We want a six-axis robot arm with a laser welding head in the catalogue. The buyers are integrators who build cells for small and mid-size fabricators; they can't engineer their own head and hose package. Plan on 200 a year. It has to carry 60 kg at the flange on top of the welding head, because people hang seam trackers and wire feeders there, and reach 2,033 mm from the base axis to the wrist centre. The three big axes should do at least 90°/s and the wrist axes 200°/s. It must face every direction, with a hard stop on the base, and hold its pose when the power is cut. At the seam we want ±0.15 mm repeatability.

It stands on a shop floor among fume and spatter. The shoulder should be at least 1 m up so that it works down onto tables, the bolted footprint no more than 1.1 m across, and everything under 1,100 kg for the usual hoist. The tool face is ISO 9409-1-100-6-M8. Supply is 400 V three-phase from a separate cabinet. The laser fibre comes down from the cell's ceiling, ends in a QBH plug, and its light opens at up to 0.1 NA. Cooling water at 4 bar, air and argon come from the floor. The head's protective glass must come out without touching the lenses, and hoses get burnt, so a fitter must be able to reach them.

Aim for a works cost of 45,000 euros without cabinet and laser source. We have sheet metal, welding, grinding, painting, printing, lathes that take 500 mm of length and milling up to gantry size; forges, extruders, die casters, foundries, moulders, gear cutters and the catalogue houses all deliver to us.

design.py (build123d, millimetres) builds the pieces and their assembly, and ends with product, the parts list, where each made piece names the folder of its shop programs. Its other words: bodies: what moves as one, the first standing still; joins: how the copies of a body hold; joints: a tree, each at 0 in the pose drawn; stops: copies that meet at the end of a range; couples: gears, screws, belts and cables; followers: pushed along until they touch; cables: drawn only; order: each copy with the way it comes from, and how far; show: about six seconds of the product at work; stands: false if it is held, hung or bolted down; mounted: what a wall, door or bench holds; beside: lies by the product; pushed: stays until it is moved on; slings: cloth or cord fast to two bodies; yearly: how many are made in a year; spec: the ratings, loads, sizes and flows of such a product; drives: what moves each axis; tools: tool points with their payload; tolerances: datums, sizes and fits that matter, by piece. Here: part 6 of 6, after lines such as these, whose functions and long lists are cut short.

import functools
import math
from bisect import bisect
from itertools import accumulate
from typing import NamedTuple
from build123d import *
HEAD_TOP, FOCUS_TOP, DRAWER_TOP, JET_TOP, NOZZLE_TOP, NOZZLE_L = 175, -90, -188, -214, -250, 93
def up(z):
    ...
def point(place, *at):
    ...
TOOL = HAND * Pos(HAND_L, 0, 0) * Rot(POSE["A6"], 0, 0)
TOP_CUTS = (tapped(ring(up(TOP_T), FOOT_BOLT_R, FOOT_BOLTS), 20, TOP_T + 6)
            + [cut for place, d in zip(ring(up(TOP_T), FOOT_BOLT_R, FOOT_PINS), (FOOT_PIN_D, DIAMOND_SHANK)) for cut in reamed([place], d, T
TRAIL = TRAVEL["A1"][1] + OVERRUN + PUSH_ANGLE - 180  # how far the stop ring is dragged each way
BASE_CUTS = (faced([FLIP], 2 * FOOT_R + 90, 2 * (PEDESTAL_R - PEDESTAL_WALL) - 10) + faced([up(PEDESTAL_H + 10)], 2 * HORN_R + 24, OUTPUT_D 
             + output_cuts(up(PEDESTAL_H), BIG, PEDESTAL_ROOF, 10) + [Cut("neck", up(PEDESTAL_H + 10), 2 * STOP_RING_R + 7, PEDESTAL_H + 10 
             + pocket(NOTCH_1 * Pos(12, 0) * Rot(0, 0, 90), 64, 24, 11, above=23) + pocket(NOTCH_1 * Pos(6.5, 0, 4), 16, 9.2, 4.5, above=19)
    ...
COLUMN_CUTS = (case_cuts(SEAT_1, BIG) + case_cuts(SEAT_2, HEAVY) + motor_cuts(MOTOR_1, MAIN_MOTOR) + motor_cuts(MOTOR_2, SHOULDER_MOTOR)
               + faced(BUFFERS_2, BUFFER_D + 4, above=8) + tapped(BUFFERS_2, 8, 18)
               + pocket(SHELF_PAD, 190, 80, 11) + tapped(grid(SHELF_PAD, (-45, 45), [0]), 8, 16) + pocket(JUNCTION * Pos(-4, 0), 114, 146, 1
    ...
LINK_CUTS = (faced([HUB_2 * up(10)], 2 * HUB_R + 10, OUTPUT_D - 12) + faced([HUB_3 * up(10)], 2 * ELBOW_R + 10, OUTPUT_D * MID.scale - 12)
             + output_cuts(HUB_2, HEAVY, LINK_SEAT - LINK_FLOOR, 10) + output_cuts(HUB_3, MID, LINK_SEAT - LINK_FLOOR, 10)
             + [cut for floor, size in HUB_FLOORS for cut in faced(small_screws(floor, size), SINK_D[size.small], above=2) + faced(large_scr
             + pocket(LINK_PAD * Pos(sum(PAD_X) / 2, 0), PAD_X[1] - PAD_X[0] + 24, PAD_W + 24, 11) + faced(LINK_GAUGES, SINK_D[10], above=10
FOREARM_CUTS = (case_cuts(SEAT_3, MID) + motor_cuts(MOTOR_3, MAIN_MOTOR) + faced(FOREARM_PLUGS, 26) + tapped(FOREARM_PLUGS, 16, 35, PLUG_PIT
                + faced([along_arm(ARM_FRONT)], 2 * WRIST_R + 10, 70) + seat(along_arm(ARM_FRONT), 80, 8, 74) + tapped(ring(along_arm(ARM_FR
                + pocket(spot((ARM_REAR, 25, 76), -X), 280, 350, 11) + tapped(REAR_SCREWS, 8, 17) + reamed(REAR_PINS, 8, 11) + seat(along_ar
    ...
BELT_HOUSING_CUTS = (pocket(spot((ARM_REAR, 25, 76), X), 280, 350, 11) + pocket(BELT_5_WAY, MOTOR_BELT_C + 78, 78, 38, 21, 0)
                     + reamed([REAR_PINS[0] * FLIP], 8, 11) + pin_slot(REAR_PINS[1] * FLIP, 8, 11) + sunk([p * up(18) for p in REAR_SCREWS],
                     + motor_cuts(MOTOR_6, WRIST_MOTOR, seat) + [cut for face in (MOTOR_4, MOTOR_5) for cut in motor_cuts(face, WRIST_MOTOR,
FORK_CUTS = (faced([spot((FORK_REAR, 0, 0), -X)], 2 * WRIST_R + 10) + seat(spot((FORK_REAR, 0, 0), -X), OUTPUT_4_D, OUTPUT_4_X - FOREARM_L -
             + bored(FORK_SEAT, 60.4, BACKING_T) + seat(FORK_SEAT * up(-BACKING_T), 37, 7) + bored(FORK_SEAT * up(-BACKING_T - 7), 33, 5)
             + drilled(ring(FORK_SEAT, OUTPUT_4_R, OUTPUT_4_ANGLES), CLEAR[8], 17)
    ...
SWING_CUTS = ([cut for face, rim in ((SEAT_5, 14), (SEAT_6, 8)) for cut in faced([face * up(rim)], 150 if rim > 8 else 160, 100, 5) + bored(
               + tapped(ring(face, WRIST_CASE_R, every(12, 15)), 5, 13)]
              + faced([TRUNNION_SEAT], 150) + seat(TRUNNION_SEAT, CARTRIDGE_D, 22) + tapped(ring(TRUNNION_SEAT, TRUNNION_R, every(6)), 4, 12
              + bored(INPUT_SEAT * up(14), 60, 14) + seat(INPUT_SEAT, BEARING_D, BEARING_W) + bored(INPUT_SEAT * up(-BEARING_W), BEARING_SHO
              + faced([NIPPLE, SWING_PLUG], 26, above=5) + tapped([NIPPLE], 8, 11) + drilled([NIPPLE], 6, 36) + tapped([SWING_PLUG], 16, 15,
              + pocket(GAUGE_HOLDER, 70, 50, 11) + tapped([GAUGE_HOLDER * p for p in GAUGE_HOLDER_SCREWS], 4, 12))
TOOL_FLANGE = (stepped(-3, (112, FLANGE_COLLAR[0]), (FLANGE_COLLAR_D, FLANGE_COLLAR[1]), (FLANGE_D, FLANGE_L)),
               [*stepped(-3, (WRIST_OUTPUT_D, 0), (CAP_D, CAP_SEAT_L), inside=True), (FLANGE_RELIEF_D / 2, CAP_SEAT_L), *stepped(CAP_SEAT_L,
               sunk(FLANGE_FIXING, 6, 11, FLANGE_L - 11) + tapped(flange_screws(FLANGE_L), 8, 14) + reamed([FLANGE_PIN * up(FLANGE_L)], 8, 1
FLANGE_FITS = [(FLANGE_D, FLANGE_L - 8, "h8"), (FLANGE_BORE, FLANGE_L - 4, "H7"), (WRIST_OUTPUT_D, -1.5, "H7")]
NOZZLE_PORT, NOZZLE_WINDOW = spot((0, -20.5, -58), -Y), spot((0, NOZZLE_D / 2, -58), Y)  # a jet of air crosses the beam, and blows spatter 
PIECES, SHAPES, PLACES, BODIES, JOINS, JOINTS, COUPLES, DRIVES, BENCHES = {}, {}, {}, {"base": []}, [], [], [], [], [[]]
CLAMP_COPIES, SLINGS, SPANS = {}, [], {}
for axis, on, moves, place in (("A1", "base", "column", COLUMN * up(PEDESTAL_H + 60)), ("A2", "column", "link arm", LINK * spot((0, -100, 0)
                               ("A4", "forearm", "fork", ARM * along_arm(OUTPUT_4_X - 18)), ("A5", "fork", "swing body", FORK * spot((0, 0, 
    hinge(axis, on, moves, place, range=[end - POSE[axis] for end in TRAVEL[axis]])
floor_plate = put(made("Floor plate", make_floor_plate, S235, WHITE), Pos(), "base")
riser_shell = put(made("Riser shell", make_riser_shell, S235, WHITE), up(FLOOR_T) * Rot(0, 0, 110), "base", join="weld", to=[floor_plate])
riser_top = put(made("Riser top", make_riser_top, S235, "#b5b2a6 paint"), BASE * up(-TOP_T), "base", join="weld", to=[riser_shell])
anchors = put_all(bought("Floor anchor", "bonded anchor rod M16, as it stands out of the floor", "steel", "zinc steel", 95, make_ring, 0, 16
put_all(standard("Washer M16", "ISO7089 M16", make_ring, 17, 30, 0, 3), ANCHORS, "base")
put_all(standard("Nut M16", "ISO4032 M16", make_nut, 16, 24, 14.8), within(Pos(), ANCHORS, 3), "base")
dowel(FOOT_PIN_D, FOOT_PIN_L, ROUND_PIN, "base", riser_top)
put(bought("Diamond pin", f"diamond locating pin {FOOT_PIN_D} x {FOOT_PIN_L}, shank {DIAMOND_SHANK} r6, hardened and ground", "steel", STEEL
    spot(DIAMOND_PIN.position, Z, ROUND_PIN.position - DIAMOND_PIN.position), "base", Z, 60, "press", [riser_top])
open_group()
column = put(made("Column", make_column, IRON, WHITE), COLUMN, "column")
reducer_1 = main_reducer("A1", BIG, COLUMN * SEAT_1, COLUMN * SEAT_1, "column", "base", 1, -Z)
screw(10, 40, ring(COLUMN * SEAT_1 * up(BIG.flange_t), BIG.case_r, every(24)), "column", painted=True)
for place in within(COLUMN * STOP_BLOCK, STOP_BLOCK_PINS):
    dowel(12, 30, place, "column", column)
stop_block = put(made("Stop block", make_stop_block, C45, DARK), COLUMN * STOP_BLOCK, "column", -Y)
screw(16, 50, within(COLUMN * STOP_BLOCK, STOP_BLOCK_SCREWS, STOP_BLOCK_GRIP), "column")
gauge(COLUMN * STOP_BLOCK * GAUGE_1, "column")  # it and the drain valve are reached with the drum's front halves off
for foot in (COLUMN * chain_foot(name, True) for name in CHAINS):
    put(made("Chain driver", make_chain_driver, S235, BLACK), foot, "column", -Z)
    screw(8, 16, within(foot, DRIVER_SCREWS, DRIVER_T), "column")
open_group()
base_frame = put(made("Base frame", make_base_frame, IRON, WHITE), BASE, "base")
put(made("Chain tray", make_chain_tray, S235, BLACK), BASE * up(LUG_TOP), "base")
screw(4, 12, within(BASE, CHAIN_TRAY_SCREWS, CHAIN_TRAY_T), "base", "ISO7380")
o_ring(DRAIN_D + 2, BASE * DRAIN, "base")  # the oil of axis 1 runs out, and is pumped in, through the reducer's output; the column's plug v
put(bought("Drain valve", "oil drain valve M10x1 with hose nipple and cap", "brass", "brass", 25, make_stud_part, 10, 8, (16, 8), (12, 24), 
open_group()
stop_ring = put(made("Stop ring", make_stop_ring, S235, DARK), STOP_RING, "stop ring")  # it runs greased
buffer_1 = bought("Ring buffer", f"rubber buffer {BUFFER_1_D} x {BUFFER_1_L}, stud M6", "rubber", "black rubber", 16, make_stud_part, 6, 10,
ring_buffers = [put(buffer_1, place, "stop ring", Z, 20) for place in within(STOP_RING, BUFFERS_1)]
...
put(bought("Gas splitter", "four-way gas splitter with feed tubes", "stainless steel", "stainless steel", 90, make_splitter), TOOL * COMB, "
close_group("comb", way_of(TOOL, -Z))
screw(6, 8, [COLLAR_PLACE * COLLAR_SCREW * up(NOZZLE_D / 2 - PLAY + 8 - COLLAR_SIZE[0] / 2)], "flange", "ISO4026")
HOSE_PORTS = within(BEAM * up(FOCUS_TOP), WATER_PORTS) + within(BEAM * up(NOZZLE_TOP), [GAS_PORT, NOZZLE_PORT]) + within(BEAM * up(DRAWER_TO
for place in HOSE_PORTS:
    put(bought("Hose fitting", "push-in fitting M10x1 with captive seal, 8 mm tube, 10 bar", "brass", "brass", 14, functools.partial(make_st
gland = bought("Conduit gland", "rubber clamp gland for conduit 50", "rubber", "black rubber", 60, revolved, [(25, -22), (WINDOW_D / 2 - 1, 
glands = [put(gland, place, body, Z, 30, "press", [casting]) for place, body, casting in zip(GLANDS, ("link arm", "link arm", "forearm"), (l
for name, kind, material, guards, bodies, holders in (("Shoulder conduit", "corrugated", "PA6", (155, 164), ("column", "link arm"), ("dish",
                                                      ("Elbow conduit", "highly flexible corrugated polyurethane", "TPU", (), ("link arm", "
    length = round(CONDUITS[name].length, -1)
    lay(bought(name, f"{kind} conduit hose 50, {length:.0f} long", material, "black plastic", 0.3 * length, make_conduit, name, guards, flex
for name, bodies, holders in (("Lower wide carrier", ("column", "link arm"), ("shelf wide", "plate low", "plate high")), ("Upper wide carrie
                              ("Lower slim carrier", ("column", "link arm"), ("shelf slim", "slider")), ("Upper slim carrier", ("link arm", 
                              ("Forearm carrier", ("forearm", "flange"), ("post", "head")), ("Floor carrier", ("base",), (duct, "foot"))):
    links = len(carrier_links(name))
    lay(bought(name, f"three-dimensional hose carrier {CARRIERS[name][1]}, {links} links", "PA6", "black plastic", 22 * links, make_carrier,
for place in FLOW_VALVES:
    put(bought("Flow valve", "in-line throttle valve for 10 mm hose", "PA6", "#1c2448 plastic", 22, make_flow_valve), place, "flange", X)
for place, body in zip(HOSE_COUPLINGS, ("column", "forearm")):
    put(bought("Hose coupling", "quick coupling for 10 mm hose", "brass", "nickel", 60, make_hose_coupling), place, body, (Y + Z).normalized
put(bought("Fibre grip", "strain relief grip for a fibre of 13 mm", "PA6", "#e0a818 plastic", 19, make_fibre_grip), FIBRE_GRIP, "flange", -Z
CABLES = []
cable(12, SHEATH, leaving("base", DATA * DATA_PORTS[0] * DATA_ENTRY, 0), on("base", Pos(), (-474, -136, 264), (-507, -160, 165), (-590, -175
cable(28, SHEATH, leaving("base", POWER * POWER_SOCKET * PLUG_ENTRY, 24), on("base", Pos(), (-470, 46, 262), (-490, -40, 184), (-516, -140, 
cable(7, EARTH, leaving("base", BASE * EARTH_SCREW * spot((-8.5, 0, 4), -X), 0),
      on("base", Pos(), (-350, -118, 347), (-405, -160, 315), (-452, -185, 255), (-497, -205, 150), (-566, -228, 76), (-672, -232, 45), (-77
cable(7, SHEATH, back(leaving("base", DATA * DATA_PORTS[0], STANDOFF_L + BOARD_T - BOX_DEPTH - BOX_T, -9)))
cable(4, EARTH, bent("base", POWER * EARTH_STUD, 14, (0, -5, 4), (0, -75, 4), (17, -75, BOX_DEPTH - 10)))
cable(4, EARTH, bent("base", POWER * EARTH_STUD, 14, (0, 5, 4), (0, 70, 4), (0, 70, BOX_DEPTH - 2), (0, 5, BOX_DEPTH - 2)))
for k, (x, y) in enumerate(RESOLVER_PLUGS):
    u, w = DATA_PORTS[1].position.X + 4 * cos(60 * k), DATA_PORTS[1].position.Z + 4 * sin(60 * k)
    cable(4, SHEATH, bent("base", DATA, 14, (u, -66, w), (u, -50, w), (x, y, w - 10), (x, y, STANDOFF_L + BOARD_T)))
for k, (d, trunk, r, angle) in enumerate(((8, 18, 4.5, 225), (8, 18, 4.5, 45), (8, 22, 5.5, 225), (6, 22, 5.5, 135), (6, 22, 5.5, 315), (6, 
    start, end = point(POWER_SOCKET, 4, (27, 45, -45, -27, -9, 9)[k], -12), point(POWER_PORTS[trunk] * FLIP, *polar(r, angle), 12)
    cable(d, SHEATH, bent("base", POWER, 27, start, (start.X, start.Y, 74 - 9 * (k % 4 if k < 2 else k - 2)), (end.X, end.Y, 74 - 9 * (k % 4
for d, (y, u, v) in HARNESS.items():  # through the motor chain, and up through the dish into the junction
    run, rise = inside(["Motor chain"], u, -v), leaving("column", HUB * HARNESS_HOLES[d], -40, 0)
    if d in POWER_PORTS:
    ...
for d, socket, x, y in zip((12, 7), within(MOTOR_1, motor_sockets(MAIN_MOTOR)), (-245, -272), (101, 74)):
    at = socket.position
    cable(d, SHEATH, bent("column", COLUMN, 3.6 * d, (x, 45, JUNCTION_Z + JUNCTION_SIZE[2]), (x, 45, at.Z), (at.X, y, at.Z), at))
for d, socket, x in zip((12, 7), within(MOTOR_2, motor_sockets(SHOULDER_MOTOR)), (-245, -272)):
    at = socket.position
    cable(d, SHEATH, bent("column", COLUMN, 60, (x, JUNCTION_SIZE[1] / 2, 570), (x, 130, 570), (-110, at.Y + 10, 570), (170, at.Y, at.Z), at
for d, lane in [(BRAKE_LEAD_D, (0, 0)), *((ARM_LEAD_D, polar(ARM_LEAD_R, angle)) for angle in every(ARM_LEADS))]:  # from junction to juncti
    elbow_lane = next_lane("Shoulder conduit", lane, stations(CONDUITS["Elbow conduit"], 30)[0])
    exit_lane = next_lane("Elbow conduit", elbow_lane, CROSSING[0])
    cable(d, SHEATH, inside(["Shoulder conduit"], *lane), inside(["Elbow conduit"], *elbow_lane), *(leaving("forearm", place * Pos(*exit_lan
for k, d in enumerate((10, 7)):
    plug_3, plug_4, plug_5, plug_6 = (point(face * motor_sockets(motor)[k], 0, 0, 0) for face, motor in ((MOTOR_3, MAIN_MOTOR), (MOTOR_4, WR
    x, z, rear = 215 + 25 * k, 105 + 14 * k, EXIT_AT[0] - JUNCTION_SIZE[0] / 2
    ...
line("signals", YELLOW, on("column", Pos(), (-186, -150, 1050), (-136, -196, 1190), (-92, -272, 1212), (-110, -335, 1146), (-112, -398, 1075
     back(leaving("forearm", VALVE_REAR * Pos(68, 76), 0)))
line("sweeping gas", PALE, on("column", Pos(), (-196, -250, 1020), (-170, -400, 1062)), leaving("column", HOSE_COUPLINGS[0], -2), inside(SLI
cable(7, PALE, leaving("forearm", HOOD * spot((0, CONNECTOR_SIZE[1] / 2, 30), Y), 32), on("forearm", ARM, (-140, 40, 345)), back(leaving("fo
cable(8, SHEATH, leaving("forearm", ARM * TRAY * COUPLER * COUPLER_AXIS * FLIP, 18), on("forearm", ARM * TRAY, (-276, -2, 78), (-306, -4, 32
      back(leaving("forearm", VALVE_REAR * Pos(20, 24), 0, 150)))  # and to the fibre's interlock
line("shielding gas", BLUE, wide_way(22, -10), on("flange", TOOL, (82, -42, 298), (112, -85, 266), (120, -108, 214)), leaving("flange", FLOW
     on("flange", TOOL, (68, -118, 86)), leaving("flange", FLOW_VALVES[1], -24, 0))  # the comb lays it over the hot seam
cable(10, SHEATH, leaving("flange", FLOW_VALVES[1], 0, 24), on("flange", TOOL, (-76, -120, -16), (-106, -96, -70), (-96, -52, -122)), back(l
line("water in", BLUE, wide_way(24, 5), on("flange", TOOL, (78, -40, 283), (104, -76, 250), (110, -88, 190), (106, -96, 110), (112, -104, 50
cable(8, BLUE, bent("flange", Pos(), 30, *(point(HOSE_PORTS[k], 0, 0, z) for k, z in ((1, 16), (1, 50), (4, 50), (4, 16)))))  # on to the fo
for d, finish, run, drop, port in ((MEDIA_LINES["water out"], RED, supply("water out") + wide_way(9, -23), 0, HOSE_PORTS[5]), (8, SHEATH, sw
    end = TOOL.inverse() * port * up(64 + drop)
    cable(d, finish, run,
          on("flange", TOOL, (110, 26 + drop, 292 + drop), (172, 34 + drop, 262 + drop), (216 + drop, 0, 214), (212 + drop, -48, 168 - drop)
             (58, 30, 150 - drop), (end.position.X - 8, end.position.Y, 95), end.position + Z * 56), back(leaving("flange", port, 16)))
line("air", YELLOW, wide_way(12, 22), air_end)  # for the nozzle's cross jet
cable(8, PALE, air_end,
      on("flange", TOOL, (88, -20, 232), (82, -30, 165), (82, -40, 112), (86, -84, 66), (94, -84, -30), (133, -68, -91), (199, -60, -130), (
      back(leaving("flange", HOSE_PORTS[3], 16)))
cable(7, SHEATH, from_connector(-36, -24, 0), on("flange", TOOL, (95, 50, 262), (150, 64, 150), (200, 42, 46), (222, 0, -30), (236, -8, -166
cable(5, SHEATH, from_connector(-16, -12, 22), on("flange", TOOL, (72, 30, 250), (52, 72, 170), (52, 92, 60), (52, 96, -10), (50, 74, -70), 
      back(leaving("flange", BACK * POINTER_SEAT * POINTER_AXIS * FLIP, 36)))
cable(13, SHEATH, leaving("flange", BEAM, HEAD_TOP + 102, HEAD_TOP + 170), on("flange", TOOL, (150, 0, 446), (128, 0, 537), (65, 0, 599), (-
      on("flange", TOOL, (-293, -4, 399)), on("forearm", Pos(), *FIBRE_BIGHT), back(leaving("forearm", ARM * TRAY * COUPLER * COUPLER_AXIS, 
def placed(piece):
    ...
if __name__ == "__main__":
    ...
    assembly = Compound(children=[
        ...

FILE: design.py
        *placed("Comb tube 2"),  # Comb tube 2
        *placed("Comb tube 3"),  # Comb tube 3
        *placed("Comb tube 4"),  # Comb tube 4
        *placed("Gas splitter"),  # Gas splitter
        *placed("Hose fitting"),  # Hose fitting
        *placed("Conduit gland"),  # Conduit gland
        *placed("Shoulder conduit"),  # Shoulder conduit
        *placed("Elbow conduit"),  # Elbow conduit
        *placed("Lower wide carrier"),  # Lower wide carrier
        *placed("Upper wide carrier"),  # Upper wide carrier
        *placed("Lower slim carrier"),  # Lower slim carrier
        *placed("Upper slim carrier"),  # Upper slim carrier
        *placed("Forearm carrier"),  # Forearm carrier
        *placed("Floor carrier"),  # Floor carrier
        *placed("Flow valve"),  # Flow valve
        *placed("Hose coupling"),  # Hose coupling
        *placed("Fibre grip"),  # Fibre grip
    ])

product = {
    "name": "Six-axis industrial robot arm with laser welding head",
    "yearly": 200,
    "pieces": PIECES,
    "bodies": BODIES,
    "joins": JOINS,
    "joints": JOINTS,
    "couples": COUPLES,
    "drives": DRIVES,
    "slings": SLINGS,
    "followers": [{"joint": "trailing stop", "between": [stop_ring, stop_block], "pushed": True}],
    "stops": [{"joint": "trailing stop", "at": side * TRAIL, "between": [buffer, base_frame]} for side, buffer in zip((-1, 1), ring_buffers)],
    "tools": [{"on": tool_flange, "at": TOOL.position, "payload_kg": 60}],  # here the head counts on top of it
    # Rails, all from the cabinet, which has their fuses, and whose two-channel stop circuit cuts the drives and drops the brakes:
    #   400 V three-phase from six servo drives, 16 A to motors 1 and 3 and 20 A to motor 2 (each limited to 40 A peak) on 2.5 mm2, and 9 A peak to each wrist motor on 1 mm2: a cable of 28 to the 24B power socket,
    #   trunks of 18 (motors 1 and 2, 12 cores) and 22 (motors 3 to 6, 24 cores) through the motor chain to the column's junction,
    #   four leads of 10 (motors 3 to 6) through both conduits to the forearm's junction, and from the junctions a power lead to each motor
    #   24 V 6 A from the brake outputs: two cores in each power lead; in the conduits brake 3 has a lead of 6 to itself
    #   24 V 0.3 A for the resolver board: data socket; the board excites the six resolvers and reads them and the thermistors through the data harness and a resolver lead to each motor
    #   24 V 1 A: by the media chain and the slim carrier to the valve block, on to the fibre's interlock and the signal connector, and by the forearm carrier to glass monitor and pilot laser
    #   the fibre's interlock contact: back the same way along the signals line, to the laser's stop circuit
    #   earth: the green-yellow lead to the lug on the foot, a lead from the power socket to the studs in its box and lid, and a core in each power lead
    "cables": CABLES,
    "order": BENCHES[0],
    "show": [{"move": {"A1": -95, "A2": 14, "A3": -8, "A5": -6}, "seconds": 1.5},
             {"move": {"A1": -80, "A2": 30, "A3": -22, "A5": -8}, "seconds": 1.2, "steady": True},
             {"move": {"A1": -65, "A2": 18, "A3": -10, "A4": 25, "A5": 10, "A6": -10}, "seconds": 1.2, "steady": True},
             {"move": {"A1": 95, "A2": 10, "A3": -18, "A4": -20, "A5": 8, "A6": 35}, "seconds": 2},
             {"move": {"A1": 0, "A2": 0, "A3": 0, "A4": 0, "A5": 0, "A6": 0}, "seconds": 1.3}],
    "tolerances": {piece: {"general": "ISO 2768-mK", "features": [{"at": [round(v, 3) for v in point(c.place, 0, 0, -c.depth / 2)], "d": c.size, "size": "H7", "position": 0.12 if c.size > 120 else 0.08}
                                                                  for c in cuts if c.kind in ("seat", "deep seat", "ream")]
                          + [{"at": [0, 0, z], "d": d, "size": size} for d, z, size in FLANGE_FITS if piece == "Tool flange"]}
                   for piece, cuts in (("Riser top", TOP_CUTS), ("Base frame", BASE_CUTS), ("Column", COLUMN_CUTS), ("Link arm", LINK_CUTS), ("Forearm", FOREARM_CUTS), ("Belt housing", BELT_HOUSING_CUTS), ("Fork", FORK_CUTS),
                                       ("Swing body", SWING_CUTS), ("Tool flange", TOOL_FLANGE[2]))},
    "stands": False,
    "mounted": [floor_plate, *anchors],
    "beside": [duct],  # it is screwed to the floor
    # 665 kg of arm; riser 185 kg, and head, carriers and brackets 40 kg, are estimates
    "spec": {"grams": 890000, "volts": 400, "watts": 7300,
             "flows": [{"of": "water", "bar": 4, "in": HOSE_PORTS[0].position, "out": HOSE_PORTS[1].position, "bore": 5},
                       {"of": "water", "bar": 4, "in": HOSE_PORTS[4].position, "out": HOSE_PORTS[5].position, "bore": 5},
                       {"of": "air", "bar": 0, "in": HOSE_PORTS[3].position, "out": point(BEAM * up(NOZZLE_TOP) * NOZZLE_WINDOW, 0, 0, -6), "bore": 5},
                       {"of": "argon", "bar": 0, "in": HOSE_PORTS[2].position, "out": point(BEAM, 0, 0, NOZZLE_TOP - NOZZLE_L + 3), "bore": 5}]},
}
